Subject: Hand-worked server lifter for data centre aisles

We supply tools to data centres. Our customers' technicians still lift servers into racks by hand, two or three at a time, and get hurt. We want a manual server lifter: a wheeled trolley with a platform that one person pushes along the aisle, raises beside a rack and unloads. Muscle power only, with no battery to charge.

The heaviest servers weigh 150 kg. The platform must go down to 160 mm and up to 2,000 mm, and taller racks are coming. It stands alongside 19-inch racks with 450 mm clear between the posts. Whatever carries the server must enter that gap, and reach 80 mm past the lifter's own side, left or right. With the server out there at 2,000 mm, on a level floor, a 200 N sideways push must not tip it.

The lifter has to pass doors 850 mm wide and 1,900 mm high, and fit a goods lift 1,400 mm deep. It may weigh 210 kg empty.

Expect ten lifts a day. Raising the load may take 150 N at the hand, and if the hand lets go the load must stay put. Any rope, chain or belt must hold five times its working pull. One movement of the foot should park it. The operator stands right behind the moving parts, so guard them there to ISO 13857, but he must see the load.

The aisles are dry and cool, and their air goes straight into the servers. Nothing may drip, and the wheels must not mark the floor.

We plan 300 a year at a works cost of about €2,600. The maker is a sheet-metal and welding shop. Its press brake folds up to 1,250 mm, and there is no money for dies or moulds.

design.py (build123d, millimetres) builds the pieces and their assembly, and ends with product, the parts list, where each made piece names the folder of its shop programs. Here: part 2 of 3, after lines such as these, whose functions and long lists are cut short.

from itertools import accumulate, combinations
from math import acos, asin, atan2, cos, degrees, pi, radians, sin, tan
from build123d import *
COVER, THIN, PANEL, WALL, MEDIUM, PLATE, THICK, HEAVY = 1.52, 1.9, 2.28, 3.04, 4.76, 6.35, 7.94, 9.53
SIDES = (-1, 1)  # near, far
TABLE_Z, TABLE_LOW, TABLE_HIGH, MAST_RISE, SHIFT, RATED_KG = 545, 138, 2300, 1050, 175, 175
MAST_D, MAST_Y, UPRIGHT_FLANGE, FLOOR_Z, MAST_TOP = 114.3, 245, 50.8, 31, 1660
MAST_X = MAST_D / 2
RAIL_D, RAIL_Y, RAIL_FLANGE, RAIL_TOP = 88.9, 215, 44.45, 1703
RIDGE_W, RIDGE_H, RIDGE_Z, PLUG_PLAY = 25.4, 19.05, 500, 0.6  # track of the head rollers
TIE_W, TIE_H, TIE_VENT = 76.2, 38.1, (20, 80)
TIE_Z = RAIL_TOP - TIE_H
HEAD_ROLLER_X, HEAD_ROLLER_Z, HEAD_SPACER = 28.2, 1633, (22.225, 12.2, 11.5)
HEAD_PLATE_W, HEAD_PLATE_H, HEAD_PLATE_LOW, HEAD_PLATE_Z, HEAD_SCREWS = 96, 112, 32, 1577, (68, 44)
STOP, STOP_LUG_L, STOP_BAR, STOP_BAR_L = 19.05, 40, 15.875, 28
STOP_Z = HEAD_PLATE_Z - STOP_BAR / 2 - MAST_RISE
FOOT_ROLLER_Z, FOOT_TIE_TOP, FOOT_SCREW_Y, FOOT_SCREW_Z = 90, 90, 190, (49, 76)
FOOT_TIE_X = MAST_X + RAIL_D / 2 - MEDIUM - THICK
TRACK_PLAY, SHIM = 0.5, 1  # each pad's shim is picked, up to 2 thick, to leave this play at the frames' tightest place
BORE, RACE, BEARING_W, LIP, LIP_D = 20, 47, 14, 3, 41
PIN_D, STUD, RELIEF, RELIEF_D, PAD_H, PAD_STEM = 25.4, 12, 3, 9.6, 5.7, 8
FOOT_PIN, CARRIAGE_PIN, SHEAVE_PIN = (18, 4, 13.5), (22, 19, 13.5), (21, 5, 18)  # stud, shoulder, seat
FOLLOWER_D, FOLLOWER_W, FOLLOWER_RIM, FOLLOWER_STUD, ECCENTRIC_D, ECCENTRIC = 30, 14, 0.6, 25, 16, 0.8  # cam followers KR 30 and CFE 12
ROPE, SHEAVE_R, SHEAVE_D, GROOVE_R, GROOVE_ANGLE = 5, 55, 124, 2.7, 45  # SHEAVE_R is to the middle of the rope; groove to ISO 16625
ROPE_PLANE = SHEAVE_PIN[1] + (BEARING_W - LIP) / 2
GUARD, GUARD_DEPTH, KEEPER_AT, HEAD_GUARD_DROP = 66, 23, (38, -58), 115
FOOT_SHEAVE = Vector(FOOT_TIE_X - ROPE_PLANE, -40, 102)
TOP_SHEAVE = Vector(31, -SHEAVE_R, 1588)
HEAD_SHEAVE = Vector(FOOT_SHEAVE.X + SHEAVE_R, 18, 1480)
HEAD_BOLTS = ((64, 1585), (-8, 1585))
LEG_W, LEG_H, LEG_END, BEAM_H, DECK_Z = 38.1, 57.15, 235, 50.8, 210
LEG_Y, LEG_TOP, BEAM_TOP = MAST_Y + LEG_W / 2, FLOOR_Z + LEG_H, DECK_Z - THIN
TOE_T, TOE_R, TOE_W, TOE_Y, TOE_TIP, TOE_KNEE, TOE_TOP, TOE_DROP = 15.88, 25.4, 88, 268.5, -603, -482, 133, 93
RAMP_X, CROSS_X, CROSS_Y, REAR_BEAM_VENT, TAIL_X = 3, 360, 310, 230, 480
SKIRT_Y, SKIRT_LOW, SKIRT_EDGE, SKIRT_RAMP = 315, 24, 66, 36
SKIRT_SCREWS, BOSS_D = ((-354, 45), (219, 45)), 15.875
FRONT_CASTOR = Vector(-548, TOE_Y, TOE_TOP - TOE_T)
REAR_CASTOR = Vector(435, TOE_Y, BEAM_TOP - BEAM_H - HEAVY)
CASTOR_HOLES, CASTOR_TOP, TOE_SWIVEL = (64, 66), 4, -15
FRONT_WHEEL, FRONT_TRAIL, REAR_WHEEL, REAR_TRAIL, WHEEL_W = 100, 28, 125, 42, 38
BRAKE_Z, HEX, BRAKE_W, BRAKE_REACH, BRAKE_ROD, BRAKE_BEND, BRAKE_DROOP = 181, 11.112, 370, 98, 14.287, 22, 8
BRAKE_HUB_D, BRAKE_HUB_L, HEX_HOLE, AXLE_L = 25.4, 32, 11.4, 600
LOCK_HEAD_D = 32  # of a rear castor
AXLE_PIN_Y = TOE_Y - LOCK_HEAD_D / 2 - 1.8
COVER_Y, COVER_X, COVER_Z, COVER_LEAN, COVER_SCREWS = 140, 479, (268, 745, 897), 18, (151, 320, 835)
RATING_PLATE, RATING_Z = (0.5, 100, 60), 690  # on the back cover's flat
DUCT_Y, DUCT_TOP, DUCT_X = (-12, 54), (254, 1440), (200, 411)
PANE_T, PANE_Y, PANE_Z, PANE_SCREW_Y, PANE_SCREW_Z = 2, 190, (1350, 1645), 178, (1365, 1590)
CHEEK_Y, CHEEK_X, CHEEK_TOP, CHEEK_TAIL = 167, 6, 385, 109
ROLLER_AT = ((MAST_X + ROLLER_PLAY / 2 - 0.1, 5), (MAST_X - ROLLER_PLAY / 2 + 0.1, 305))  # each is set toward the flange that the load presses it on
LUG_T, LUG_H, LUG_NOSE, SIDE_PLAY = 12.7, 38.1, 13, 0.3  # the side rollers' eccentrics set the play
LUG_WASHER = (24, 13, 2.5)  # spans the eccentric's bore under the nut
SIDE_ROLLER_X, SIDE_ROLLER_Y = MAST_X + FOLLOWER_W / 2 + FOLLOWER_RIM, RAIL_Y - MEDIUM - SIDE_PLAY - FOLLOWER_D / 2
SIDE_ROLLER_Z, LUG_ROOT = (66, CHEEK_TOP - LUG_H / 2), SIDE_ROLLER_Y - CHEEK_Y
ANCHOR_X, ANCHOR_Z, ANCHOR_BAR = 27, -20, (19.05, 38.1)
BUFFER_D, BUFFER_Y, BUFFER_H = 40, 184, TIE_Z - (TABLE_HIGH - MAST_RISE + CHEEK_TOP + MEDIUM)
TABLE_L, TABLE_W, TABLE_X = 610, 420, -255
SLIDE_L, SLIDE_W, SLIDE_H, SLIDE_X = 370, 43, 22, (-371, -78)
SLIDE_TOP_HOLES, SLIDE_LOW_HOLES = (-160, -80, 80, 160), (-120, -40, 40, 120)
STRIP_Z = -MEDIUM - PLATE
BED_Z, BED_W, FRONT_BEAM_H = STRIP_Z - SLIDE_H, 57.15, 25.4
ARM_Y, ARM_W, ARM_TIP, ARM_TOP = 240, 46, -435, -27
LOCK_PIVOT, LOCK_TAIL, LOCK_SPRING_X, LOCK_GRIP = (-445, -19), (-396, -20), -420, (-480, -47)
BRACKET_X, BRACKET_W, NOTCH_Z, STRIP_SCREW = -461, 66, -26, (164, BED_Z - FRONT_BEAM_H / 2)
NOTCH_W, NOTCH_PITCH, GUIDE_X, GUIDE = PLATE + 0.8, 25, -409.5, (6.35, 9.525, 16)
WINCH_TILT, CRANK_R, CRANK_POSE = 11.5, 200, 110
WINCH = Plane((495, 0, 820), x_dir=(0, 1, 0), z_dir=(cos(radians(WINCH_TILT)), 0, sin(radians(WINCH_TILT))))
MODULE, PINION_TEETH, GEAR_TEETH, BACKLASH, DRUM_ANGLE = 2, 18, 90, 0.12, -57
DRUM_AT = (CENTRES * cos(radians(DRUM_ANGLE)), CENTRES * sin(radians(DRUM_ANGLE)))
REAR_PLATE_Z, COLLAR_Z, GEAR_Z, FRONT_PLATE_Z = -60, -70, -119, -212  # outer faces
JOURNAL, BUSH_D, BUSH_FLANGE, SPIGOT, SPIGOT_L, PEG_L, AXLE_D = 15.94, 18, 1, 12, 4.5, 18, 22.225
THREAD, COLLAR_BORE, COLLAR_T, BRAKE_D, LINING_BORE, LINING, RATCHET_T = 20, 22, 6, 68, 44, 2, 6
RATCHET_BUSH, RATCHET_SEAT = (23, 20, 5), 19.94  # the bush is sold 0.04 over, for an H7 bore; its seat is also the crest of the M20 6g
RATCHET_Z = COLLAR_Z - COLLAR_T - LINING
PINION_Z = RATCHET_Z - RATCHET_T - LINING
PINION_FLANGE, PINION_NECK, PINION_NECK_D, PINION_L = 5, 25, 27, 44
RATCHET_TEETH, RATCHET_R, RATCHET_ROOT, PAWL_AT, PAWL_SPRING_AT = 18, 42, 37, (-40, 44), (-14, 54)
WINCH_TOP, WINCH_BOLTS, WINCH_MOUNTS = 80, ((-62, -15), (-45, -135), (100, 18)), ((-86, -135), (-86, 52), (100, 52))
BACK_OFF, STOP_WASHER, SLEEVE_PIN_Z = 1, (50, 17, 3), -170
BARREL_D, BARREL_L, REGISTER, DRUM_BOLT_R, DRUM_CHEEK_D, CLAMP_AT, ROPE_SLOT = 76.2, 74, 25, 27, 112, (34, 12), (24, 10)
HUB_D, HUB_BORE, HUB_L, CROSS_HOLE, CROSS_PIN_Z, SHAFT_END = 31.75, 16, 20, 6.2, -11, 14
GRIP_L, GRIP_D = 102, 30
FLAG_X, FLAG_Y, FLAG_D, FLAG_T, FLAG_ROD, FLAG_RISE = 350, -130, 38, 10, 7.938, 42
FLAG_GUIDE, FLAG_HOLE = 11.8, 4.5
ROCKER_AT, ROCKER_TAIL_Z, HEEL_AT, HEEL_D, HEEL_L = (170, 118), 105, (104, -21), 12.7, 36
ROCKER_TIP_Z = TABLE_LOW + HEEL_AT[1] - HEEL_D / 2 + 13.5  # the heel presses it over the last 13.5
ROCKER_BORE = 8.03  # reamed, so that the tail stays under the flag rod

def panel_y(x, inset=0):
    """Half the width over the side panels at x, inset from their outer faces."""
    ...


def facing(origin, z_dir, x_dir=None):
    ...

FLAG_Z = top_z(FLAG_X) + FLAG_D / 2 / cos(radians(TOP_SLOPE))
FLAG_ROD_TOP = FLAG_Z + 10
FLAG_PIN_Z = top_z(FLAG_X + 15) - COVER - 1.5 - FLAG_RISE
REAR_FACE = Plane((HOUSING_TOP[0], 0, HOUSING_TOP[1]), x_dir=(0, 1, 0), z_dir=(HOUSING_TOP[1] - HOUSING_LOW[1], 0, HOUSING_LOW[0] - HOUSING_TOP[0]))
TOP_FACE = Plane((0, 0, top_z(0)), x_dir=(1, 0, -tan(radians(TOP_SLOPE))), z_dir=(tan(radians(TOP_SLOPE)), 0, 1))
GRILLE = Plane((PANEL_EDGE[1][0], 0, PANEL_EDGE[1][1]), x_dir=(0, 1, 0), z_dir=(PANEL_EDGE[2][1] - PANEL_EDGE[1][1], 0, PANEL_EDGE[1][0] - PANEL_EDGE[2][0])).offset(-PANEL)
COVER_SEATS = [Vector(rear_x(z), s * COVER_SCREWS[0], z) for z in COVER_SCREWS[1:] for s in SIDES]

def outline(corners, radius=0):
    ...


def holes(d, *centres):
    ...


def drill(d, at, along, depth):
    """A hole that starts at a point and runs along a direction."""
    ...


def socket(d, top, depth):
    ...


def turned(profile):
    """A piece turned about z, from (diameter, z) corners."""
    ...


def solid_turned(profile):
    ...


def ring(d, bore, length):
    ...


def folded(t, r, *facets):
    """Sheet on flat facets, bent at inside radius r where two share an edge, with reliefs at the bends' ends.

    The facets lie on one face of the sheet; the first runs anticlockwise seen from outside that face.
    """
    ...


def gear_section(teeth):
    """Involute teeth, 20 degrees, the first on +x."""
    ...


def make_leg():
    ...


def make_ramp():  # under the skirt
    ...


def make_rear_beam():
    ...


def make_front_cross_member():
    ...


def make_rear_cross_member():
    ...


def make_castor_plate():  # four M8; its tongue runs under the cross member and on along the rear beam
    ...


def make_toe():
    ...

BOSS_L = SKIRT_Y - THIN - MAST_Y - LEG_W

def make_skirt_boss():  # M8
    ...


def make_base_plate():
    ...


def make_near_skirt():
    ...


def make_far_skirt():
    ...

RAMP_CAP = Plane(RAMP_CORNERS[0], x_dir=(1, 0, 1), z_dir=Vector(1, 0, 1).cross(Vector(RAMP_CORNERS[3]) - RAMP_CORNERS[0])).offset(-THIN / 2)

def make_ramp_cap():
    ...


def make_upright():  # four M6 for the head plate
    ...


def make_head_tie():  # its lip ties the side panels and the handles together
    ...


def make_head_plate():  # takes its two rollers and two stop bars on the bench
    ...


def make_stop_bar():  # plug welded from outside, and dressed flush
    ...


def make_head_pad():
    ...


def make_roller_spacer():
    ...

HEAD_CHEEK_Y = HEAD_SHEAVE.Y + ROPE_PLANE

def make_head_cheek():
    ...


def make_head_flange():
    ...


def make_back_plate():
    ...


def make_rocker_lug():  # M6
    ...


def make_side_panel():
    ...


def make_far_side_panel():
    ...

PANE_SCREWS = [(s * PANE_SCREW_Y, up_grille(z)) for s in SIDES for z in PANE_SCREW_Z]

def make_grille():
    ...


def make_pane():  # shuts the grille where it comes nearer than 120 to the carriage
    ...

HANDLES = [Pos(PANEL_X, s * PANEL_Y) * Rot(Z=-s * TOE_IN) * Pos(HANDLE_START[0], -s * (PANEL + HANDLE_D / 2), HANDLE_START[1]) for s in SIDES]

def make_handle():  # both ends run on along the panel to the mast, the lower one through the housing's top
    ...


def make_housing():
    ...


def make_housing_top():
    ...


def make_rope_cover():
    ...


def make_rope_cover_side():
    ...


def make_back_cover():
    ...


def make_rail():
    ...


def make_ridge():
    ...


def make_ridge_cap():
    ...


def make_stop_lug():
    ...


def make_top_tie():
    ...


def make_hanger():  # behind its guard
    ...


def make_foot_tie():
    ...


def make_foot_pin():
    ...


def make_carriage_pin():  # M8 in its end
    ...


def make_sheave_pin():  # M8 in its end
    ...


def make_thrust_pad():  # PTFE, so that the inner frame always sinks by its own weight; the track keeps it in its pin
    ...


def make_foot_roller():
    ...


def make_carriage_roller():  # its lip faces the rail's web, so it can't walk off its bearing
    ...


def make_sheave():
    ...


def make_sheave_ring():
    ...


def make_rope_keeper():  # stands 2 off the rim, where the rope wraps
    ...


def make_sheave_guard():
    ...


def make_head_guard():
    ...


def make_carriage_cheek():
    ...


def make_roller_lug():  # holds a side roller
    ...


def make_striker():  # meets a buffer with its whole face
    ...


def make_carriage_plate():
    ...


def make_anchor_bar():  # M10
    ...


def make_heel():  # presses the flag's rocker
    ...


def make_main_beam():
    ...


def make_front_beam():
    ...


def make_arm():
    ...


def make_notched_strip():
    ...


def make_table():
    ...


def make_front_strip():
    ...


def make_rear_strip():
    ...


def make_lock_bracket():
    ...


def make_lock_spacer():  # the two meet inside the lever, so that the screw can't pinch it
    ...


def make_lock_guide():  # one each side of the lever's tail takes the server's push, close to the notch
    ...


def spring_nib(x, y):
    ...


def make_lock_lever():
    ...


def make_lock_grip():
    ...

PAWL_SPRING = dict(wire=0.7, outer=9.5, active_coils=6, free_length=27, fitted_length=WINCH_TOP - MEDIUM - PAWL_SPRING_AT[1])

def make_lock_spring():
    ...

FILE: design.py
# ---- Winch: all but the crank lies inside the housing

MOUNT_Z = FRONT_PLATE_Z - THICK


def make_winch_plate():  # a channel from panel to panel; the winch hangs in it by its axle while its screws are started
    across = lambda v, z: [(s * (panel_y(WINCH.from_local_coords((0, v, z)).X, PANEL) - 0.15), v, z) for s in SIDES]
    edges = [across(v, MOUNT_Z) for v in (-155, 72)]
    with BuildPart() as plate:
        add(folded(WALL, WALL, edges[0] + edges[1][::-1], *[edge + across(edge[0][1], MOUNT_Z - 30)[::-1] for edge in edges]))
        with BuildSketch(Plane.XY.offset(MOUNT_Z)):
            with Locations((0, -18)):
                RectangleRounded(300, 96, 20)
            with Locations(DRUM_AT, *WINCH_BOLTS):
                Circle((SPIGOT + 0.5) / 2)
            with Locations(*WINCH_MOUNTS):
                Circle(9 / 2)
        extrude(amount=-WALL, mode=Mode.SUBTRACT)
    return plate.part


def make_front_cheek():  # three M8
    with BuildPart() as cheek:
        with BuildSketch(Plane.XY.offset(FRONT_PLATE_Z)):
            outline([(-97, -148), (114, -148), (114, 63), (-97, 63)], 8)
            with Locations((54, -4), (-25, -74)):
                RectangleRounded(64, 88, 16, mode=Mode.SUBTRACT)
            holes(BUSH_D, (0, 0))
            holes(SPIGOT, DRUM_AT)
            holes(8, *WINCH_BOLTS)
            holes(9, *WINCH_MOUNTS)
        extrude(amount=-THICK)
    return cheek.part


def make_drum_guard():  # 3 off the rope on three sides, so that slack turns can't lift or cross; its corners stand outside the drum's cheek
    half, foot, reach = BARREL_D / 2 + ROPE + 3 + THIN, 36, 30
    rear, front = GEAR_Z - HEAVY - 2.5, GEAR_Z - HEAVY - BARREL_L + 2.5
    corner = lambda s: [(s * half, -half, rear), (s * half, -half, FRONT_PLATE_Z)]
    floor = lambda s: [*corner(s), (s * foot, -half, FRONT_PLATE_Z), (s * foot, -half, front)]
    wall = lambda s: [*corner(s), *[(s * half, y, z) for y, z in ((-foot, FRONT_PLATE_Z), (-foot, front), (reach, front), (reach, rear))]]
    return folded(THIN, THIN, floor(-1) + floor(1)[::-1], wall(-1), wall(1))


def make_winch_cheek():
    lip = [(8, WINCH_TOP), (-58, WINCH_TOP)]
    corners = [*lip, (-77, 20), (-77, -30), (-60, -150), (-30, -150), (76, -108), (115, 5), (115, 32)]
    with BuildPart() as cheek:
        add(folded(MEDIUM, MEDIUM, [(*p, REAR_PLATE_Z) for p in corners], [(*p, REAR_PLATE_Z) for p in lip] + [(*p, REAR_PLATE_Z - 38) for p in lip[::-1]]))
        for d, at in [(BUSH_D, (0, 0)), (SPIGOT, DRUM_AT), (8.4, PAWL_AT), *[(9, at) for at in WINCH_BOLTS]]:
            drill(d, (*at, REAR_PLATE_Z), (0, 0, -1), MEDIUM)
        drill(5, (PAWL_SPRING_AT[0], WINCH_TOP, RATCHET_Z - PLATE / 2), (0, -1, 0), MEDIUM)  # M5, guides the pawl's spring
    return cheek.part


INSIDE_Z = REAR_PLATE_Z - MEDIUM
WINCH_SPACER = (19.05, 9.05, INSIDE_Z - FRONT_PLATE_Z)
SLEEVE_Z = FRONT_PLATE_Z + BUSH_FLANGE + 0.5
SHAFT_SLEEVE = (20.637, 16.637, PINION_Z - PINION_L - BACK_OFF - STOP_WASHER[2] - SLEEVE_Z)
DRUM_AXLE_PROFILE = [(SPIGOT - 3, FRONT_PLATE_Z - PEG_L), (SPIGOT - 0.04, FRONT_PLATE_Z - PEG_L + 3), (SPIGOT - 0.04, FRONT_PLATE_Z), (JOURNAL - 1, FRONT_PLATE_Z),
                     (JOURNAL, FRONT_PLATE_Z + 0.5), (JOURNAL, GEAR_Z + BUSH_FLANGE + 0.5), (AXLE_D, GEAR_Z + BUSH_FLANGE + 0.5), (AXLE_D, INSIDE_Z),
                     (SPIGOT - 0.04, INSIDE_Z), (SPIGOT - 0.04, INSIDE_Z + SPIGOT_L - 0.5), (SPIGOT - 1, INSIDE_Z + SPIGOT_L)]


def make_winch_spacer():
    return ring(*WINCH_SPACER)


def make_shaft_sleeve():  # pinned to the shaft; with the stop washer it lets the pinion back off half a turn at most
    with BuildPart() as sleeve:
        add(ring(*SHAFT_SLEEVE))
        drill(4, (0, -JOURNAL, SLEEVE_PIN_Z - SLEEVE_Z), (0, 1, 0), 2 * JOURNAL)
    return sleeve.part


def make_drum_axle():
    return solid_turned(DRUM_AXLE_PROFILE)


ROPE_R = (BARREL_D + ROPE) / 2
DRUM_TURNS = 3 + (TABLE_Z - TABLE_LOW) / (2 * pi * ROPE_R)  # three stay on with the table right down
CLAMP_SCREWS = [(ROPE_R + 1 + s * CLAMP_AT[1], CLAMP_AT[0]) for s in SIDES]
DRUM_BOLTS = [tuple(p.position)[:2] for p in PolarLocations(DRUM_BOLT_R, 4)]
BARREL_PROFILE = [(REGISTER - 1, -THICK), (REGISTER - 0.03, 0.5 - THICK), (REGISTER - 0.03, 0), (BARREL_D, 0),
                  (BARREL_D, BARREL_L), (REGISTER - 0.03, BARREL_L), (REGISTER - 0.03, BARREL_L + HEAVY - 0.5), (REGISTER - 1, BARREL_L + HEAVY)]


def make_drum_gear(blank=False):
    with BuildPart() as gear:
        with BuildSketch():
            if blank:
                Circle(MODULE * (GEAR_TEETH + 2) / 2)
            else:
                gear_section(GEAR_TEETH)
            holes(REGISTER, (0, 0))
            holes(8.4, *DRUM_BOLTS)
            with Locations((ROPE_R + 1, 0)):  # the rope's tail slants through
                SlotOverall(*ROPE_SLOT, rotation=90, mode=Mode.SUBTRACT)
            holes(6, *CLAMP_SCREWS)
        extrude(amount=-HEAVY)
    return gear.part


def make_barrel():  # takes all the rope in one layer, with a turn to spare; one bore takes both bushes, and its two spigots centre the gear and the cheek
    with BuildPart() as barrel:
        add(turned([(BUSH_D, -THICK), *BARREL_PROFILE, (BUSH_D, BARREL_L + HEAVY)]))
        for at in DRUM_BOLTS:
            drill(9, at, (0, 0, 1), BARREL_L)
    return barrel.part


def make_drum_cheek():  # four M8
    with BuildPart() as cheek:
        with BuildSketch():
            Circle(DRUM_CHEEK_D / 2)
            holes(REGISTER, (0, 0))
            holes(8, *DRUM_BOLTS)
        extrude(amount=THICK)
    return cheek.part


def make_rope_clamp():
    with BuildPart() as clamp:
        with BuildSketch():
            RectangleRounded(2 * CLAMP_AT[1] + 20, 20, 4)
            holes(6.6, *[(s * CLAMP_AT[1], 0) for s in SIDES])
        extrude(amount=THICK)
    return clamp.part


THREAD_Z = (PINION_Z - PINION_L, PINION_Z - 9)
SHAFT_PROFILE = [(JOURNAL - 1.6, FRONT_PLATE_Z - 10), (JOURNAL, FRONT_PLATE_Z - 9.2), (JOURNAL, THREAD_Z[0]), (THREAD - 3.2, THREAD_Z[0]), (RATCHET_SEAT, THREAD_Z[0] + 1.6),
                 (RATCHET_SEAT, COLLAR_Z - COLLAR_T + 0.3), (COLLAR_BORE - 0.5, COLLAR_Z - COLLAR_T + 0.3), (COLLAR_BORE + 0.07, COLLAR_Z - COLLAR_T + 1.1), (COLLAR_BORE + 0.07, COLLAR_Z),
                 (PIN_D, COLLAR_Z), (PIN_D, INSIDE_Z - BUSH_FLANGE - 0.3), (JOURNAL, INSIDE_Z - BUSH_FLANGE - 0.3), (JOURNAL, SHAFT_END - 0.8), (JOURNAL - 1.6, SHAFT_END)]


def make_drive_shaft():  # M20 right-hand under the pinion; M6 across its end, for a screw through both walls of the crank's hub
    with BuildPart() as shaft:
        add(solid_turned(SHAFT_PROFILE))
        drill(6, (0, -JOURNAL, CROSS_PIN_Z), (0, 1, 0), 2 * JOURNAL)
        drill(4, (0, -JOURNAL, SLEEVE_PIN_Z), (0, 1, 0), 2 * JOURNAL)
    return shaft.part


def make_collar(thickness=COLLAR_T):  # both faces are ground; a lining is bonded to it, and one to the pinion
    return ring(BRAKE_D, COLLAR_BORE, thickness)


def make_ratchet_wheel(thickness=RATCHET_T, bore=RATCHET_BUSH[0]):  # bore and both faces are ground after hardening
    pitch = 360 / RATCHET_TEETH
    at = lambda r, angle: tuple(Vector(0, r).rotate(Axis.Z, angle))[:2]
    with BuildPart() as wheel:
        with BuildSketch():
            outline([p for k in range(RATCHET_TEETH) for p in (at(RATCHET_R, k * pitch - 2), at(RATCHET_R, k * pitch), at(RATCHET_ROOT, k * pitch), at(RATCHET_ROOT, k * pitch + 3))], 0.5)
            holes(bore, (0, 0))
        extrude(amount=thickness)
    return wheel.part


PINION_RECESS, NECK_R = (THREAD + 1, 16), 1.5


def make_pinion():  # M20, with a dry film; the load screws it against the brake, and nothing on this shaft is oiled
    with BuildPart() as pinion:
        add(solid_turned([(BRAKE_D, 0), (BRAKE_D, -PINION_FLANGE), (PINION_NECK_D, -PINION_FLANGE), (PINION_NECK_D, -PINION_L)]))
        with BuildSketch(Plane.XY.offset(-PINION_L)):
            gear_section(PINION_TEETH)
        extrude(amount=PINION_L - PINION_FLANGE - PINION_NECK)
        fillet([e for e in pinion.edges().filter_by(GeomType.CIRCLE) if abs(2 * e.radius - PINION_NECK_D) < 0.01], NECK_R)
        drill(THREAD, (0, 0, 0), (0, 0, -1), PINION_L)
        drill(PINION_RECESS[0], (0, 0, 0), (0, 0, -1), PINION_RECESS[1])
    return pinion.part


def make_pawl():
    (x, y), (sx, sy) = PAWL_AT, PAWL_SPRING_AT
    with BuildPart() as pawl:
        with BuildSketch():
            outline([(-0.15, RATCHET_ROOT), (-0.15, RATCHET_R + 5), (sx + 7, sy), (x, sy), (x, y - 6), (-12, RATCHET_R + 0.5), (-1.6, RATCHET_ROOT)], 0.6)
            with Locations(PAWL_AT):
                Circle(12)
            spring_nib(sx, sy)
            holes(12.2, PAWL_AT)
        extrude(amount=PLATE)
    return pawl.part


PIVOT_BORE, PIVOT_L = 8.2, INSIDE_Z - RATCHET_Z + PLATE + 0.2
PAWL_PIVOT_PROFILE = [(19.05, 0), (19.05, PIVOT_L - PLATE - 0.4), (12, PIVOT_L - PLATE - 0.4), (12, PIVOT_L)]


def make_pawl_pivot():
    return turned([(PIVOT_BORE, 0), *PAWL_PIVOT_PROFILE, (PIVOT_BORE, PIVOT_L)])


def make_pawl_spring():
    return ring(PAWL_SPRING["outer"], PAWL_SPRING["outer"] - 2 * PAWL_SPRING["wire"], PAWL_SPRING["fitted_length"])


def make_crank_hub():
    with BuildPart() as hub:
        add(ring(HUB_D, HUB_BORE, HUB_L))
        drill(CROSS_HOLE, (0, -HUB_D, HUB_L + CROSS_PIN_Z), (0, 1, 0), 2 * HUB_D)
    return hub.part

def make_crank_arm():
    with BuildPart() as arm:
        with BuildSketch():
            with Locations((CRANK_R / 2, 0)):
                SlotCenterToCenter(CRANK_R, 26)
            Circle(HUB_D / 2 + 4)
            holes(17, (0, 0))
            holes(10, (CRANK_R, 0))
        extrude(amount=THICK)
    return arm.part


def make_crank_grip():
    with BuildPart() as grip:
        add(turned([(12.6, 0), (36, 0), (36, 7), (GRIP_D - 4, 10), (GRIP_D, 28), (GRIP_D, GRIP_L - 3), (GRIP_D - 5, GRIP_L), (19, GRIP_L), (19, 89), (12.6, 89)]))
        with BuildSketch(Plane.XY.offset(30)):
            with PolarLocations(GRIP_D / 2 + 1, 10):
                Circle(2)
        extrude(amount=GRIP_L - 38, mode=Mode.SUBTRACT)
    return grip.part


# ---- Stop flag and brake bar

def make_flag_rocker():
    (x, z), tip = ROCKER_AT, HEEL_AT[0] - 5
    with BuildPart() as rocker:
        with BuildSketch(Plane.XZ):
            outline([(tip, ROCKER_TIP_Z), (tip, ROCKER_TIP_Z - 10), (x, z - 13), (FLAG_X + 16, ROCKER_TAIL_Z - 12), (FLAG_X + 16, ROCKER_TAIL_Z), (FLAG_X - 20, ROCKER_TAIL_Z),
                     (x, z + 13), (x - 25, ROCKER_TIP_Z)], 2)
            holes(ROCKER_BORE, ROCKER_AT)
        extrude(amount=PLATE / 2, both=True)
    return rocker.part


def make_flag_rod():  # M4 at its top
    with BuildPart() as rod:
        with BuildSketch(Plane.XY.offset(ROCKER_TAIL_Z)):
            RectangleRounded(FLAG_ROD, FLAG_ROD, 0.5)
        extrude(amount=FLAG_ROD_TOP - ROCKER_TAIL_Z)
        drill(4, (0, -FLAG_ROD / 2, FLAG_Z), (0, 1, 0), FLAG_ROD)
        drill(3, (-FLAG_ROD / 2, 0, FLAG_PIN_Z), (1, 0, 0), FLAG_ROD)
    return rod.part


FLAG_PROFILE = [(FLAG_D, 0), (FLAG_D, FLAG_T - 1.5), (FLAG_D - 3, FLAG_T)]


def make_flag():
    return turned([(FLAG_HOLE, 0), *FLAG_PROFILE, (FLAG_HOLE, FLAG_T)])


def make_brake_axle():
    with BuildPart() as axle:
        with BuildSketch():
            RegularPolygon(HEX / 2, 6, major_radius=False)
        extrude(amount=AXLE_L / 2, both=True)
        for s in SIDES:  # pins beside the castors' heads keep it in place
            drill(3, (0, -HEX / 2, s * AXLE_PIN_Y), (0, 1, 0), HEX)
    return axle.part


def make_brake_hub():  # M6 for a set screw
    with BuildPart() as hub:
        with BuildSketch():
            Circle(BRAKE_HUB_D / 2)
            RegularPolygon(HEX_HOLE / 2, 6, major_radius=False, mode=Mode.SUBTRACT)
        extrude(amount=BRAKE_HUB_L / 2, both=True)
        drill(6, (0, -BRAKE_HUB_D / 2, 0), (0, 1, 0), BRAKE_HUB_D / 2)
    return hub.part


BRAKE_Y = (BRAKE_W - BRAKE_ROD) / 2


def make_brake_bar():
    start = BRAKE_HUB_D / 2
    with BuildPart() as bar:
        with BuildLine() as path:
            FilletPolyline((start, -BRAKE_Y), (BRAKE_REACH, -BRAKE_Y), (BRAKE_REACH, BRAKE_Y), (start, BRAKE_Y), radius=BRAKE_BEND)
        with BuildSketch(Plane((start, -BRAKE_Y, 0), z_dir=(1, 0, 0))):
            Circle(BRAKE_ROD / 2)
        sweep(path=path.wire())
    return bar.part


# ---- Bought parts

HEADS = {"ISO4762": {6: (10, 6), 8: (13, 8), 10: (16, 10)}, "ISO7380": {4: (7.6, 2.2), 5: (9.5, 2.75), 6: (10.5, 3.3), 8: (14, 4.4)}}


def screw(standard, d, length):
    head, height = HEADS[standard][d]
    crown = [(head, height - d / 10), (head - d / 5, height)] if standard == "ISO4762" else [(head, height / 6), (0.8 * head, 0.65 * height), (0.45 * head, height)]
    with BuildPart() as part:
        add(solid_turned([(d, -length), (d, 0), (head, 0), *crown]))
        socket(0.8 * d if standard == "ISO4762" else 0.6 * d, height, 0.55 * height)
    return part.part


def shoulder_screw(d, length):  # ISO 7379; z = 0 at the shoulder's foot
    thread, thread_l, head, height = {8: (6, 11, 13, 5.5), 12: (10, 16, 18, 8)}[d]
    with BuildPart() as part:
        add(solid_turned([(thread, -thread_l), (thread, 0), (d, 0), (d, length), (head, length), (head, length + height)]))
        socket(d / 2, length + height, 0.4 * d)
    return part.part


def nut(d, flats, height, collar=0):
    with BuildPart() as part:
        with BuildSketch():
            RegularPolygon(flats / 2, 6, major_radius=False)
        extrude(amount=height)
        if collar:
            Cylinder(0.47 * flats, height + collar, align=(Align.CENTER, Align.CENTER, Align.MIN))
        drill(d, (0, 0, 0), (0, 0, 1), height + collar)
    return part.part


def bush(length):  # z = 0 under the flange; sold 0.04 over, for an H7 bore
    return turned([(16, BUSH_FLANGE - length), (BUSH_D, BUSH_FLANGE - length), (BUSH_D, 0), (24, 0), (24, BUSH_FLANGE), (16, BUSH_FLANGE)])


def follower_stud(eccentric):
    """A cam follower's stud, M12 x 1.5 below z = 0; its needles are left out"""
    rim, top = FOLLOWER_RIM - 0.1, FOLLOWER_W + 2 * FOLLOWER_RIM
    with BuildPart() as stud:
        add(solid_turned([(STUD, -FOLLOWER_STUD), (STUD, 0), (22, 0), (22, rim), (17, rim), (17, top - rim), (22, top - rim), (22, top)]))
        if eccentric:
            with Locations((ECCENTRIC, 0)):
                Cylinder(ECCENTRIC_D / 2 - 0.01, 11, align=(Align.CENTER, Align.CENTER, Align.MAX))
        socket(6, top, 6)
    return stud.part


def follower_ring():
    return Pos(0, 0, FOLLOWER_RIM) * ring(FOLLOWER_D, 17.1, FOLLOWER_W)


def castor_top(lock):
    """z = 0 is the mounting face; a central lock stands above it."""
    with BuildPart() as top:
        with BuildSketch():
            RectangleRounded(CASTOR_HOLES[0] + 16, CASTOR_HOLES[1] + 16, 8)
            holes(9, *GridLocations(*CASTOR_HOLES, 2, 2))
        extrude(amount=-CASTOR_TOP)
        add(solid_turned([(18, -15), (18, -12), (12, -12), (12, -8), (60, -8), (60, -CASTOR_TOP)]))
        if lock:
            Cylinder(LOCK_HEAD_D / 2, 46, align=(Align.CENTER, Align.CENTER, Align.MIN))
            drill(20.2, (0, -8.2, BRAKE_Z - REAR_CASTOR.Z), (0, 1, 0), 16.4)
            drill(14, (0, -LOCK_HEAD_D / 2, BRAKE_Z - REAR_CASTOR.Z), (0, 1, 0), LOCK_HEAD_D)
    return top.part


def castor_cam():
    with BuildPart() as cam:
        with BuildSketch():
            Circle(10)
            RegularPolygon(HEX / 2 + 0.05, 6, major_radius=False, mode=Mode.SUBTRACT)
        extrude(amount=8, both=True)
    return cam.part


def castor_fork(height, wheel, trail):
    axle, half = wheel / 2 - height, WHEEL_W / 2 + 2
    with BuildPart() as fork:
        with BuildSketch(Plane.XZ):
            outline([(-30, -8.1), (30, -8.1), (trail + 12, axle - 2), (trail + 4, axle - 13), (trail - 9, axle - 11), (-30, -20)])
        extrude(amount=half + 3, both=True)
        with Locations((0, 0, -11.9)):
            Box(200, 2 * half, 200, align=(Align.CENTER, Align.CENTER, Align.MAX), mode=Mode.SUBTRACT)
        add(Pos(0, 0, -11.9) * ring(62, 0, 3.8))
        drill(12.2, (0, 0, -8), (0, 0, -1), 4)
        end = half + 3
        add(facing((trail, 0, axle), (0, 1, 0)) * solid_turned([(9, -end - 7), (15, -end - 5), (15, -end), (12, -end), (12, end), (15, end), (15, end + 5), (9, end + 7)]))
    return fork.part


def wheel_centre(d, spokes):
    rim, half = d - 20, WHEEL_W / 2
    dish = [(26, half + 1.8), (30, half - 2), (rim - 10, half - 2 - 6 * (not spokes)), (rim - 6, half), (rim, half), (rim, 5), (rim + 4, 5)]
    with BuildPart() as centre:
        add(turned([(12.1, half + 1.8), *dish, *[(w, -z) for w, z in dish[::-1]], (12.1, -half - 1.8)]))
        for s in SIDES if spokes else ():
            with BuildSketch(Plane.XY.offset(s * 5)):
                with PolarLocations(rim / 4 + 6, spokes, -90):
                    Trapezoid(27, 27, 72, rotation=90)
            extrude(amount=s * half, mode=Mode.SUBTRACT)
    return centre.part


def tyre(d):
    with BuildPart() as part:
        add(Pos(0, 0, -WHEEL_W / 2) * ring(d, d - 20, WHEEL_W))
        fillet(part.edges().filter_by(GeomType.CIRCLE).group_by(SortBy.RADIUS)[-1], 6)
        Cylinder(d / 2 - 8, 10, mode=Mode.SUBTRACT)
    return part.part


def slide_member(moving):
    """Two-way ball slide along y, without its balls and stops; z = 0 is its underside"""
    runner = lambda gap: [(s * (w + gap), z) for s in SIDES for w, z in ((15, 8.2 - gap), (15, 15 + gap), (12, 15 + gap), (12, SLIDE_H))[::s]]
    with BuildPart() as member:
        with BuildSketch(Plane.XZ):
            if moving:
                outline(runner(0))
            else:
                Rectangle(SLIDE_W, 19, align=(Align.CENTER, Align.MIN))
                Polygon(*runner(0.1), align=None, mode=Mode.SUBTRACT)
        extrude(amount=SLIDE_L / 2, both=True)
        for y in SLIDE_TOP_HOLES:
            drill(10.5, (0, y, 0), (0, 0, 1), SLIDE_H - 6.5)
            drill(5.8, (0, y, 0), (0, 0, 1), SLIDE_H)
        for y in () if moving else SLIDE_LOW_HOLES:
            drill(6, (0, y, 0), (0, 0, 1), 8.1)
    return member.part


def eye_bolt():  # M10, to the sizes of DIN 580
    with BuildPart() as eye:
        add(solid_turned([(10, -17), (10, 0), (25, 0), (25, 4), (18, 8)]))
        with Locations((0, 0, 23)):
            Torus(17.5, 5, rotation=(0, 90, 0))
    return eye.part


def rope_eye():
    """Thimble and swaged sleeve; z = 0 is the middle of the thimble."""
    with BuildPart() as eye:
        Torus(11, 3, rotation=(90, 0, 0))
        add(Pos(0, 0, 11) * ring(11, 0, 32))
    return eye.part


def rope_end():
    with BuildPart() as rope:
        add(Pos(0, 0, -HEAVY - DRUM_TURNS * ROPE) * ring(BARREL_D + 2 * ROPE, BARREL_D, DRUM_TURNS * ROPE))
        with BuildLine(Plane.YZ.offset(ROPE_R + 1)) as tail:
            FilletPolyline((-9, -HEAVY - 3), (8, ROPE / 2), (CLAMP_AT[0] + 16, ROPE / 2), radius=2 * ROPE)
        with BuildSketch(Plane(tail.wire() @ 0, z_dir=tail.wire() % 0)):
            Circle(ROPE / 2 - 0.01)
        sweep(path=tail.wire())
    return rope.part


if __name__ == "__main__":
    # Places
    uprights = [Pos(MAST_X, s * MAST_Y) * Rot(Z=90 + 90 * s) for s in SIDES]  # y points into the channel
    rails = [Pos(MAST_X, s * RAIL_Y) * Rot(Z=90 + 90 * s) for s in SIDES]
    outward, inward = Rot(X=90), Rot(X=-90)
    head_plates = [u * Pos(0, 0, HEAD_PLATE_Z) * outward for u in uprights]
    head_rollers = [u * Pos(s * HEAD_ROLLER_X, 0, HEAD_ROLLER_Z) * inward for u in uprights for s in SIDES]
    head_followers = [p * Pos(0, 0, HEAD_SPACER[2]) for p in head_rollers]
    foot_pins = [r * Pos(0, -SHIM, FOOT_ROLLER_Z) * outward for r in rails]
    carriage = Pos(0, 0, TABLE_Z)
    carriage_pins = [carriage * facing((x, s * CHEEK_Y, z), (0, s, 0)) for s in SIDES for x, z in ROLLER_AT]
    lugs = [carriage * facing((SIDE_ROLLER_X + LUG_T / 2, s * SIDE_ROLLER_Y, z), (1, 0, 0), (0, s, 0)) for s in SIDES for z in SIDE_ROLLER_Z]
    side_rollers = [facing(p.position - (LUG_T / 2, 0, ECCENTRIC), (-1, 0, 0), (0, 0, 1)) for p in lugs]
    head_sheave, foot_sheave, top_sheave = sheave_pins = [
        facing(at, z, x) * Pos(0, 0, -ROPE_PLANE) for at, z, x in ((HEAD_SHEAVE, (0, -1, 0), (-1, 0, 0)), (FOOT_SHEAVE, (-1, 0, 0), (0, -1, 0)), (TOP_SHEAVE, (-1, 0, 0), (0, 1, 0)))]
    seats = [p * Pos(0, 0, pin[1]) for pins, pin in ((carriage_pins, CARRIAGE_PIN), (foot_pins, FOOT_PIN), (sheave_pins, SHEAVE_PIN)) for p in pins]
    castors = [Pos(c.X, s * c.Y, c.Z) for c in (FRONT_CASTOR, REAR_CASTOR) for s in SIDES]
    forks = [c * Rot(Z=TOE_SWIVEL * (k < 2)) for k, c in enumerate(castors)]
    wheels = [f * Pos(trail, 0, d / 2 - f.position.Z) * outward for f, (d, trail) in zip(forks, 2 * [(FRONT_WHEEL, FRONT_TRAIL)] + 2 * [(REAR_WHEEL, REAR_TRAIL)])]
    brake = Pos(REAR_CASTOR.X, 0, BRAKE_Z) * Rot(Y=BRAKE_DROOP)
    on_axle = lambda y: brake * Pos(0, y) * outward
    skirt_screws = [facing((x, s * SKIRT_Y, z), (0, s, 0)) for s in SIDES for x, z in SKIRT_SCREWS]
    flip = lambda v: Vector(v.X, -v.Y, v.Z)
    ramp_caps = [RAMP_CAP.location, facing(flip(RAMP_CAP.origin), -flip(RAMP_CAP.z_dir), RAMP_CAP.x_dir)]
    pane_screws = [GRILLE.location * Pos(*p, PANE_T) for p in PANE_SCREWS]
    cover_screws = [facing(seat, REAR_FACE.z_dir) for seat in COVER_SEATS]
    head_bolts = [facing((MAST_D, y, z), (1, 0, 0)) for y, z in HEAD_BOLTS]
    slides = [carriage * Pos(x, 0, BED_Z) for x in SLIDE_X]
    lock = carriage * Pos(LOCK_PIVOT[0], 0, LOCK_PIVOT[1]) * outward
    winch, over = WINCH.location, Rot(X=180)
    crank = winch * Rot(Z=CRANK_POSE)
    grip = crank * Pos(CRANK_R, 0, THICK)
    drum = winch * Pos(*DRUM_AT, GEAR_Z) * Rot(Z=DRUM_ANGLE + 180 + 180 / GEAR_TEETH)
    drum_front = drum * Pos(0, 0, -HEAVY - BARREL_L - THICK)
    pawl_pivot = winch * Pos(*PAWL_AT, INSIDE_Z) * over
    pawl_spring = winch * Pos(*PAWL_SPRING_AT, RATCHET_Z - PLATE / 2) * inward
    lock_spring = carriage * Pos(LOCK_SPRING_X, 0, LOCK_TAIL[1])
    rocker = Pos(ROCKER_AT[0], FLAG_Y + PLATE / 2 + 0.3, ROCKER_AT[1]) * outward
    flag = Pos(FLAG_X, FLAG_Y - FLAG_ROD / 2, FLAG_Z) * outward
    eye = carriage * Pos(ANCHOR_X, 0, ANCHOR_Z)
    up = lambda places, z: [p * Pos(0, 0, z) for p in places]
    at = lambda places, piece: [p * piece for p in places]

    assembly = Compound(children=[
        *at([Pos(0, s * LEG_Y, FLOOR_Z + LEG_H / 2) for s in SIDES], make_leg()),  # Leg
        *at([Pos(RAMP_X + LEG_H * sin(radians(45)), s * LEG_Y, LEG_TOP) * Rot(Y=-45) for s in SIDES], make_ramp()),  # Ramp
        *at([Pos(0, s * LEG_Y, BEAM_TOP - BEAM_H / 2) for s in SIDES], make_rear_beam()),  # Rear beam
        Pos(MAST_D + LEG_W / 2, 0, FLOOR_Z + LEG_H / 2) * make_front_cross_member(),  # Front cross member
        Pos(CROSS_X, 0, BEAM_TOP - BEAM_H / 2) * make_rear_cross_member(),  # Rear cross member
        *at(castors[2:], make_castor_plate()),  # Castor plate
        *at([Pos(0, s * TOE_Y) for s in SIDES], make_toe()),  # Toe
        *at(up(skirt_screws, -THIN - BOSS_L), make_skirt_boss()),  # Skirt boss
        Pos(MAST_X, 0, FLOOR_Z - PLATE) * make_base_plate(),  # Base plate
        *at(uprights, make_upright()),  # Upright
        make_head_tie(),  # Head tie
        Pos(MAST_D, 0) * make_back_plate(),  # Back plate
        GRILLE.location * make_grille(),  # Grille
        GRILLE.location * make_pane(),  # Pane
        *at(pane_screws, ring(10, 5.3, 1)),  # Pane washer
        *at(up(pane_screws, 1), screw("ISO7380", 5, 8)),  # Pane screw
        Pos(0, rocker.position.Y) * make_rocker_lug(),  # Rocker lug
        make_side_panel(),  # Side panel
        make_far_side_panel(),  # Far side panel
        *at(HANDLES, make_handle()),  # Handle
        winch * make_winch_plate(),  # Winch plate
        *at([winch * Pos(*p, MOUNT_Z - WALL) * over for p in WINCH_MOUNTS], nut(8, 14, 6.5)),  # Winch nut
        make_housing(),  # Housing
        TOP_FACE.location * make_housing_top(),  # Housing top
        make_rope_cover(),  # Rope cover
        Pos(0, DUCT_Y[1]) * make_rope_cover_side(),  # Rope cover side
        make_near_skirt(),  # Near skirt
        make_far_skirt(),  # Far skirt
        *at(ramp_caps, make_ramp_cap()),  # Ramp cap
        *at(skirt_screws, screw("ISO7380", 8, 16)),  # Skirt screw
        make_back_cover(),  # Back cover
        Pos(COVER_X + RATING_PLATE[0] / 2, 0, RATING_Z) * Box(*RATING_PLATE),  # Rating plate

        *at([p * Pos(0, 0, -COVER) * over for p in cover_screws], turned([(5, -0.9), (6.4, -0.9), (6.4, 0), (8.7, 0), (8.7, 2), (5, 2)])),  # Clinch nut
        *at(up(cover_screws, COVER), screw("ISO7380", 5, 8)),  # Cover screw

        *at(castors[:2], castor_top(False)),  # Front castor top
        *at(forks[:2], castor_fork(FRONT_CASTOR.Z, FRONT_WHEEL, FRONT_TRAIL)),  # Front castor fork

        *at(wheels[:2], wheel_centre(FRONT_WHEEL, 0)),  # Front wheel
        *at(wheels[:2], tyre(FRONT_WHEEL)),  # Front tyre
        *at(castors[2:], castor_top(True)),  # Rear castor top
        *at([on_axle(s * REAR_CASTOR.Y) for s in SIDES], castor_cam()),  # Rear castor cam
        *at(forks[2:], castor_fork(REAR_CASTOR.Z, REAR_WHEEL, REAR_TRAIL)),  # Rear castor fork
        *at(wheels[2:], wheel_centre(REAR_WHEEL, 5)),  # Rear wheel
        *at(wheels[2:], tyre(REAR_WHEEL)),  # Rear tyre
        *at([c * p * over for c in up(castors, -CASTOR_TOP) for p in GridLocations(*CASTOR_HOLES, 2, 2)], screw("ISO7380", 8, 12)),  # Castor screw, thread lock
        on_axle(0) * make_brake_axle(),  # Brake axle
        *at([on_axle(s * BRAKE_Y) for s in SIDES], make_brake_hub()),  # Brake hub
        *at([brake * Pos(0, s * AXLE_PIN_Y, -15) for s in SIDES], ring(3, 1.8, 30)),  # Axle pin
        brake * make_brake_bar(),  # Brake bar
        *at([brake * Pos(0, s * BRAKE_Y, -HEX / 2 - 8) * over for s in SIDES], solid_turned([(6, -8), (6, 0)])),  # Set screw, thread lock

        *at(head_plates, make_head_plate()),  # Head plate
        *at([p * over for p in up(head_plates, -SHIM)], make_head_pad()),  # Head pad
        *at(up(foot_pins + head_plates, -SHIM), ring(24, 13, SHIM)),  # Shim
        *at([p * Pos(s * HEAD_SCREWS[0] / 2, 0, MEDIUM) * over for p in head_plates for s in SIDES], make_stop_bar()),  # Stop bar
        *at([h * p for h in up(head_plates, MEDIUM) for p in GridLocations(*HEAD_SCREWS, 2, 2)], screw("ISO4762", 6, 10)),  # Head plate screw, thread lock
        *at(head_rollers, make_roller_spacer()),  # Roller spacer
        *at(head_followers, follower_stud(False)),  # Head roller stud
        *at(head_followers, follower_ring()),  # Head roller outer ring
        *at([p * over for p in up(head_rollers, -MEDIUM)], nut(STUD, 18, 6)),  # Head roller nut, thread lock
        Pos(0, HEAD_CHEEK_Y) * make_head_cheek(),  # Head cheek
        Pos(MAST_D, 0) * make_head_flange(),  # Head flange
        *at([p * over for p in up(head_bolts, -PLATE)], screw("ISO4762", 10, 25)),  # Head bolt, thread lock
        *at(up(head_bolts, MEDIUM), nut(10, 17, 8)),  # Head nut

        *at(rails, make_rail()),  # Rail
        *at([r * Pos(0, -RIDGE_H / 2, RIDGE_Z) for r in rails], make_ridge()),  # Ridge
        *at(up(rails, TIE_Z), make_ridge_cap()),  # Ridge cap
        *at([r * Pos(s * HEAD_SCREWS[0] / 2, -STOP / 2, STOP_Z - STOP_LUG_L / 2) for r in rails for s in SIDES], make_stop_lug()),  # Stop lug
        Pos(MAST_X, 0, TIE_Z + TIE_H / 2) * make_top_tie(),  # Top tie
        top_sheave * make_hanger(),  # Hanger
        *at([Pos(MAST_X, s * BUFFER_Y, TIE_Z) for s in SIDES], solid_turned([(BUFFER_D, -BUFFER_H), (BUFFER_D, 0), (8, 0), (8, 20)])),  # Buffer, thread lock
        facing((FOOT_TIE_X, 0, 0), (-1, 0, 0), (0, -1, 0)) * make_foot_tie(),  # Foot tie
        *at([facing((MAST_X + RAIL_D / 2, s * FOOT_SCREW_Y, z), (1, 0, 0)) for s in SIDES for z in FOOT_SCREW_Z], screw("ISO7380", 8, 14)),  # Foot tie screw, thread lock

        *at(carriage_pins, make_carriage_pin()),  # Carriage pin
        *at(foot_pins, make_foot_pin()),  # Foot pin
        *at(sheave_pins, make_sheave_pin()),  # Sheave pin
        *at([p * over for p in up(carriage_pins, -HEAVY) + up(foot_pins, -SHIM - MEDIUM) + up(sheave_pins, -THICK)], nut(12, 18, 10.8)),  # Pin nut, thread lock
        *at(seats, ring(28.6, BORE, BEARING_W)),  # Bearing inner ring
        *at(seats, ring(RACE, 29.2, BEARING_W)),  # Bearing outer ring
        *at([p * over for p in up(seats[:4], BEARING_W)], make_carriage_roller()),  # Carriage roller
        *at(seats[4:6], make_foot_roller()),  # Foot roller
        *at(seats[6:], make_sheave()),  # Sheave
        *at(up(seats[:4], BEARING_W), ring(24, 8.4, 2)),  # Roller washer
        *at(up(seats[:4], BEARING_W + 2), screw("ISO7380", 8, 12)),  # Roller screw, thread lock
        *at(up(seats[4:6], BEARING_W), make_thrust_pad()),  # Thrust pad
        *at(up(seats[6:], BEARING_W), make_sheave_ring()),  # Sheave ring
        *at([p * Pos(*KEEPER_AT) for p in sheave_pins], make_rope_keeper()),  # Rope keeper
        head_sheave * make_head_guard(),  # Head guard
        *at(sheave_pins[1:], make_sheave_guard()),  # Sheave guard
        *at(up(sheave_pins, GUARD_DEPTH + THIN), ring(24, 8.4, 2)),  # Guard washer
        *at(up(sheave_pins, GUARD_DEPTH + THIN + 2), screw("ISO7380", 8, 16)),  # Guard screw, thread lock
        *at([p * Pos(*KEEPER_AT, GUARD_DEPTH + THIN) for p in sheave_pins], screw("ISO7380", 5, 30)),  # Keeper screw, thread lock

        *at([carriage * Pos(0, s * (CHEEK_Y - HEAVY / 2)) for s in SIDES], make_carriage_cheek()),  # Carriage cheek
        *at([carriage * Pos(MAST_X, s * BUFFER_Y, CHEEK_TOP) for s in SIDES], make_striker()),  # Striker
        *at(lugs, make_roller_lug()),  # Roller lug
        *at(side_rollers, follower_stud(True)),  # Side roller stud
        *at(side_rollers, follower_ring()),  # Side roller outer ring
        *at([p * over for p in up(side_rollers, -LUG_T)], ring(*LUG_WASHER)),  # Side roller washer
        *at([p * over for p in up(side_rollers, -LUG_T - LUG_WASHER[2])], nut(STUD, 18, 6)),  # Side roller nut, thread lock
        carriage * Pos(CHEEK_X, 0) * make_carriage_plate(),  # Carriage plate
        eye * make_anchor_bar(),  # Anchor bar
        eye * eye_bolt(),  # Eye bolt, thread lock
        eye * Pos(0, 0, 43.5) * rope_eye(),  # Rope eye
        carriage * Pos(HEEL_AT[0], HEAVY - CHEEK_Y, HEEL_AT[1]) * inward * make_heel(),  # Heel
        slides[1] * Pos(0, 0, -BEAM_H / 2) * make_main_beam(),  # Main beam
        slides[0] * Pos(0, 0, -FRONT_BEAM_H / 2) * make_front_beam(),  # Front beam
        *at([carriage * Pos(0, s * (ARM_Y - ARM_W / 2)) for s in SIDES], make_arm()),  # Arm
        carriage * Pos(SLIDE_X[0] - BED_W / 2, 0) * make_notched_strip(),  # Notched strip
        *at([carriage * facing((SLIDE_X[0] - BED_W / 2 - MEDIUM, s * STRIP_SCREW[0], STRIP_SCREW[1]), (-1, 0, 0)) for s in SIDES], screw("ISO7380", 5, 10)),  # Strip screw, thread lock
        *at(slides, slide_member(False)),  # Slide channel
        *at(slides, slide_member(True)),  # Slide runner
        *at([p * Pos(0, y, -MEDIUM) * over for p in slides for y in SLIDE_LOW_HOLES], screw("ISO7380", 6, 12)),  # Channel screw
        *at([p * Pos(0, y, SLIDE_H - 6.5) * over for p in slides for y in SLIDE_TOP_HOLES], screw("ISO7380", 5, 12)),  # Runner screw
        carriage * Pos(TABLE_X, 0) * make_table(),  # Table
        slides[0] * Pos(0, 0, SLIDE_H) * make_front_strip(),  # Front strip
        slides[1] * Pos(0, 0, SLIDE_H) * make_rear_strip(),  # Rear strip
        carriage * make_lock_bracket(),  # Lock bracket
        *at([carriage * Pos(GUIDE_X, s * (NOTCH_W + GUIDE[1]) / 2, STRIP_Z) for s in SIDES], make_lock_guide()),  # Lock guide
        *at([lock, lock * over], make_lock_spacer()),  # Lock spacer
        lock * Pos(0, 0, BRACKET_W / 2) * screw("ISO4762", 6, 75),  # Lock pivot screw
        lock * over * Pos(0, 0, BRACKET_W / 2) * nut(6, 10, 5.2, 1.8),  # Lock nut
        carriage * make_lock_lever(),  # Lock lever
        carriage * Pos(LOCK_GRIP[0], 0, LOCK_GRIP[1]) * make_lock_grip(),  # Lock grip
        lock_spring * make_lock_spring(),  # Lock spring

        winch * make_front_cheek(),  # Front cheek
        winch * Pos(*DRUM_AT) * make_drum_guard(),  # Drum guard
        *at([winch * Pos(*p, FRONT_PLATE_Z) for p in WINCH_MOUNTS], screw("ISO4762", 8, 20)),  # Winch screw, thread lock
        winch * make_winch_cheek(),  # Winch cheek
        *at([winch * Pos(*p, FRONT_PLATE_Z) for p in WINCH_BOLTS], make_winch_spacer()),  # Winch spacer
        *at([winch * Pos(*p, REAR_PLATE_Z) for p in WINCH_BOLTS], screw("ISO4762", 8, 160)),  # Winch bolt
        *at([winch * Pos(0, 0, FRONT_PLATE_Z), winch * Pos(0, 0, INSIDE_Z) * over], bush(6)),  # Bush
        *at([drum, drum_front * over], bush(17)),  # Drum bush
        winch * Pos(*DRUM_AT) * make_drum_axle(),  # Drum axle
        drum * make_drum_gear(),  # Drum gear
        drum_front * Pos(0, 0, THICK) * make_barrel(),  # Barrel
        drum_front * make_drum_cheek(),  # Drum cheek
        *at([drum * Pos(*p) for p in DRUM_BOLTS], screw("ISO4762", 8, 90)),  # Drum bolt, thread lock
        drum * rope_end(),  # Rope end
        drum * Pos(ROPE_R + 1, CLAMP_AT[0], ROPE) * make_rope_clamp(),  # Rope clamp
        *at([drum * Pos(*p, ROPE + THICK) for p in CLAMP_SCREWS], screw("ISO4762", 6, 20)),  # Clamp screw, thread lock
        crank * make_drive_shaft(),  # Drive shaft
        winch * Pos(0, 0, COLLAR_Z - COLLAR_T) * make_collar(),  # Collar
        *at([winch * Pos(0, 0, z) for z in (RATCHET_Z, PINION_Z)], ring(BRAKE_D, LINING_BORE, LINING)),  # Friction washer
        winch * Pos(0, 0, RATCHET_Z - RATCHET_T) * make_ratchet_wheel(),  # Ratchet wheel
        winch * Pos(0, 0, RATCHET_Z - (RATCHET_T + RATCHET_BUSH[2]) / 2) * ring(*RATCHET_BUSH),  # Ratchet bush
        winch * Pos(0, 0, PINION_Z) * Rot(Z=DRUM_ANGLE) * make_pinion(),  # Pinion
        winch * Pos(0, 0, SLEEVE_Z + SHAFT_SLEEVE[2]) * ring(*STOP_WASHER),  # Stop washer
        crank * Pos(0, 0, SLEEVE_Z) * make_shaft_sleeve(),  # Shaft sleeve
        crank * Pos(0, 10, SLEEVE_PIN_Z) * outward * ring(4, 2.4, 20),  # Sleeve pin
        winch * Pos(0, 0, RATCHET_Z - PLATE) * make_pawl(),  # Pawl
        pawl_pivot * make_pawl_pivot(),  # Pawl pivot
        pawl_pivot * Pos(0, 0, PIVOT_L) * ring(16, 8.4, 1.6),  # Pawl washer
        pawl_pivot * Pos(0, 0, PIVOT_L + 1.6) * screw("ISO4762", 8, 40),  # Pawl bolt
        winch * Pos(*PAWL_AT, REAR_PLATE_Z) * nut(8, 13, 6.8, 2.4),  # Pawl nut
        pawl_spring * make_pawl_spring(),  # Pawl spring
        pawl_spring * Pos(0, 0, WINCH_TOP - PAWL_SPRING_AT[1]) * screw("ISO7380", 5, 10),  # Spring guide screw, thread lock
        crank * Pos(0, 0, -HUB_L) * make_crank_hub(),  # Crank hub
        crank * make_crank_arm(),  # Crank arm
        crank * Pos(0, HUB_D / 2, CROSS_PIN_Z) * inward * screw("ISO4762", 6, 30),  # Crank screw, thread lock
        grip * Pos(0, 0, 0.5) * make_crank_grip(),  # Crank grip
        grip * shoulder_screw(12, 90),  # Grip spindle
        crank * Pos(CRANK_R, 0) * over * nut(10, 16, 5),  # Spindle nut

        Pos(0, FLAG_Y) * make_flag_rocker(),  # Flag rocker
        rocker * shoulder_screw(8, 8),  # Rocker pivot, thread lock
        Pos(FLAG_X, FLAG_Y) * make_flag_rod(),  # Flag rod
        facing((FLAG_X - 15, FLAG_Y, FLAG_PIN_Z), (1, 0, 0)) * ring(3, 1.8, 30),  # Flag stop pin
        flag * make_flag(),  # Flag
        flag * Pos(0, 0, FLAG_T) * screw("ISO7380", 4, 16),  # Flag screw, thread lock
    ])

    def of(piece, last=1, first=1):
        return [f"{piece}-{k}" for k in range(first, last + 1)]

    def one(*pieces):
        return [f"{piece}-1" for piece in pieces]

    def made(material, finish, *pieces, **words):
        return {p: {"folder": p.lower().replace(" ", "_"), "material": material, "finish": finish, **words} for p in pieces}

    def bought(name, *pieces, **words):
        return {p: {"bought": name, **words} for p in pieces}

    def join(how, first, second):
        """Copies two by two; a single copy is joined to each of the others."""
        return [[a, b, how] for a, b in zip(first * len(second) if len(first) == 1 else first, second)]

    def put(copies, way, travel):
        return {"put": copies, "from": list(way), "travel": travel}

    def sides(piece, count, travel, first=1, toward=1):
        """The near half of the copies from the near side, the far half from the far side."""
        half = count // 2
        return [put(of(piece, first + half * (k + 1) - 1, first + half * k), (0, s * toward, 0), travel) for k, s in enumerate(SIDES)]

    def group(name, first, *steps):
        return {"group": name, "steps": [{"put": first}, *steps]}

    def axis(place):
        return Plane(place).z_dir

    def hinge(name, on, place, **words):
        return {"name": name, "type": "hinge", "on": on, "moves": name, "at": place.position, "axis": axis(place), **words}

    def slide(name, on, moves, at, way, reach, **words):
        return {"name": name, "type": "slide", "on": on, "moves": moves, "at": at, "axis": way, "range": reach, **words}

    def thread(d, start, end, male=False):
        return {"male": male, "d": d, "pitch": {6: 1, 8: 1.25, 10: 1.5, 12: 1.5, 20: 2.5}[d], "from": start, "to": end}

    def wrap(body, pin, *angles):
        """Points and headings of the rope round a sheave."""
        turn = lambda a: Plane(pin * Pos(0, 0, ROPE_PLANE) * Rot(Z=a) * Pos(SHEAVE_R, 0))
        return [[body, turn(a).origin, turn(a).y_dir] for a in angles]

    X, Y, Z, U = Vector(1, 0, 0), Vector(0, 1, 0), Vector(0, 0, 1), WINCH.z_dir
    WHEELS = of("Carriage roller", 4) + of("Foot roller", 2) + of("Sheave", 3)
    PINS = of("Carriage pin", 4) + of("Foot pin", 2) + of("Sheave pin", 3)
    ROLLING = [w.lower().replace("-", " ") for w in WHEELS]
    CARRIERS = 4 * ["carriage"] + 2 * ["mast"] + ["frame", "mast", "mast"]
    CASTORS = [(end, k) for end in ("Front", "Rear") for k in (1, 2)]
    PANELS = one("Side panel", "Far side panel")
    FOLLOWER_THREAD = [thread(STUD, [0, 0, 13 - FOLLOWER_STUD], [0, 0, -FOLLOWER_STUD], True)]
    GUARDS = one("Head guard") + of("Sheave guard", 2)
    LIFT_PER_DEGREE = radians(ROPE_R)
    RATIO = GEAR_TEETH / PINION_TEETH
    LIFT = [TABLE_LOW - TABLE_Z, TABLE_HIGH - TABLE_Z]
    TURNS = [z / LIFT_PER_DEGREE * RATIO for z in LIFT]
    tail = Vector(LOCK_TAIL) - Vector(LOCK_PIVOT)
    LOCK_SWING = degrees(asin((STRIP_Z - LOCK_PIVOT[1]) / tail.length) - atan2(tail.Y, tail.X))

    def on_pin(k):
        """What a pin carries, apart from its wheel."""
        rest = ([f"Roller washer-{k}", f"Roller screw, thread lock-{k}"] if k < 5 else [f"Shim-{k - 4}", f"Thrust pad-{k - 4}"] if k < 7 else
                [GUARDS[k - 7], *[f"{p}-{k - 6}" for p in ("Sheave ring", "Rope keeper", "Guard washer", "Guard screw, thread lock", "Keeper screw, thread lock")]])
        return [PINS[k - 1], f"Pin nut, thread lock-{k}", f"Bearing inner ring-{k}", *rest]
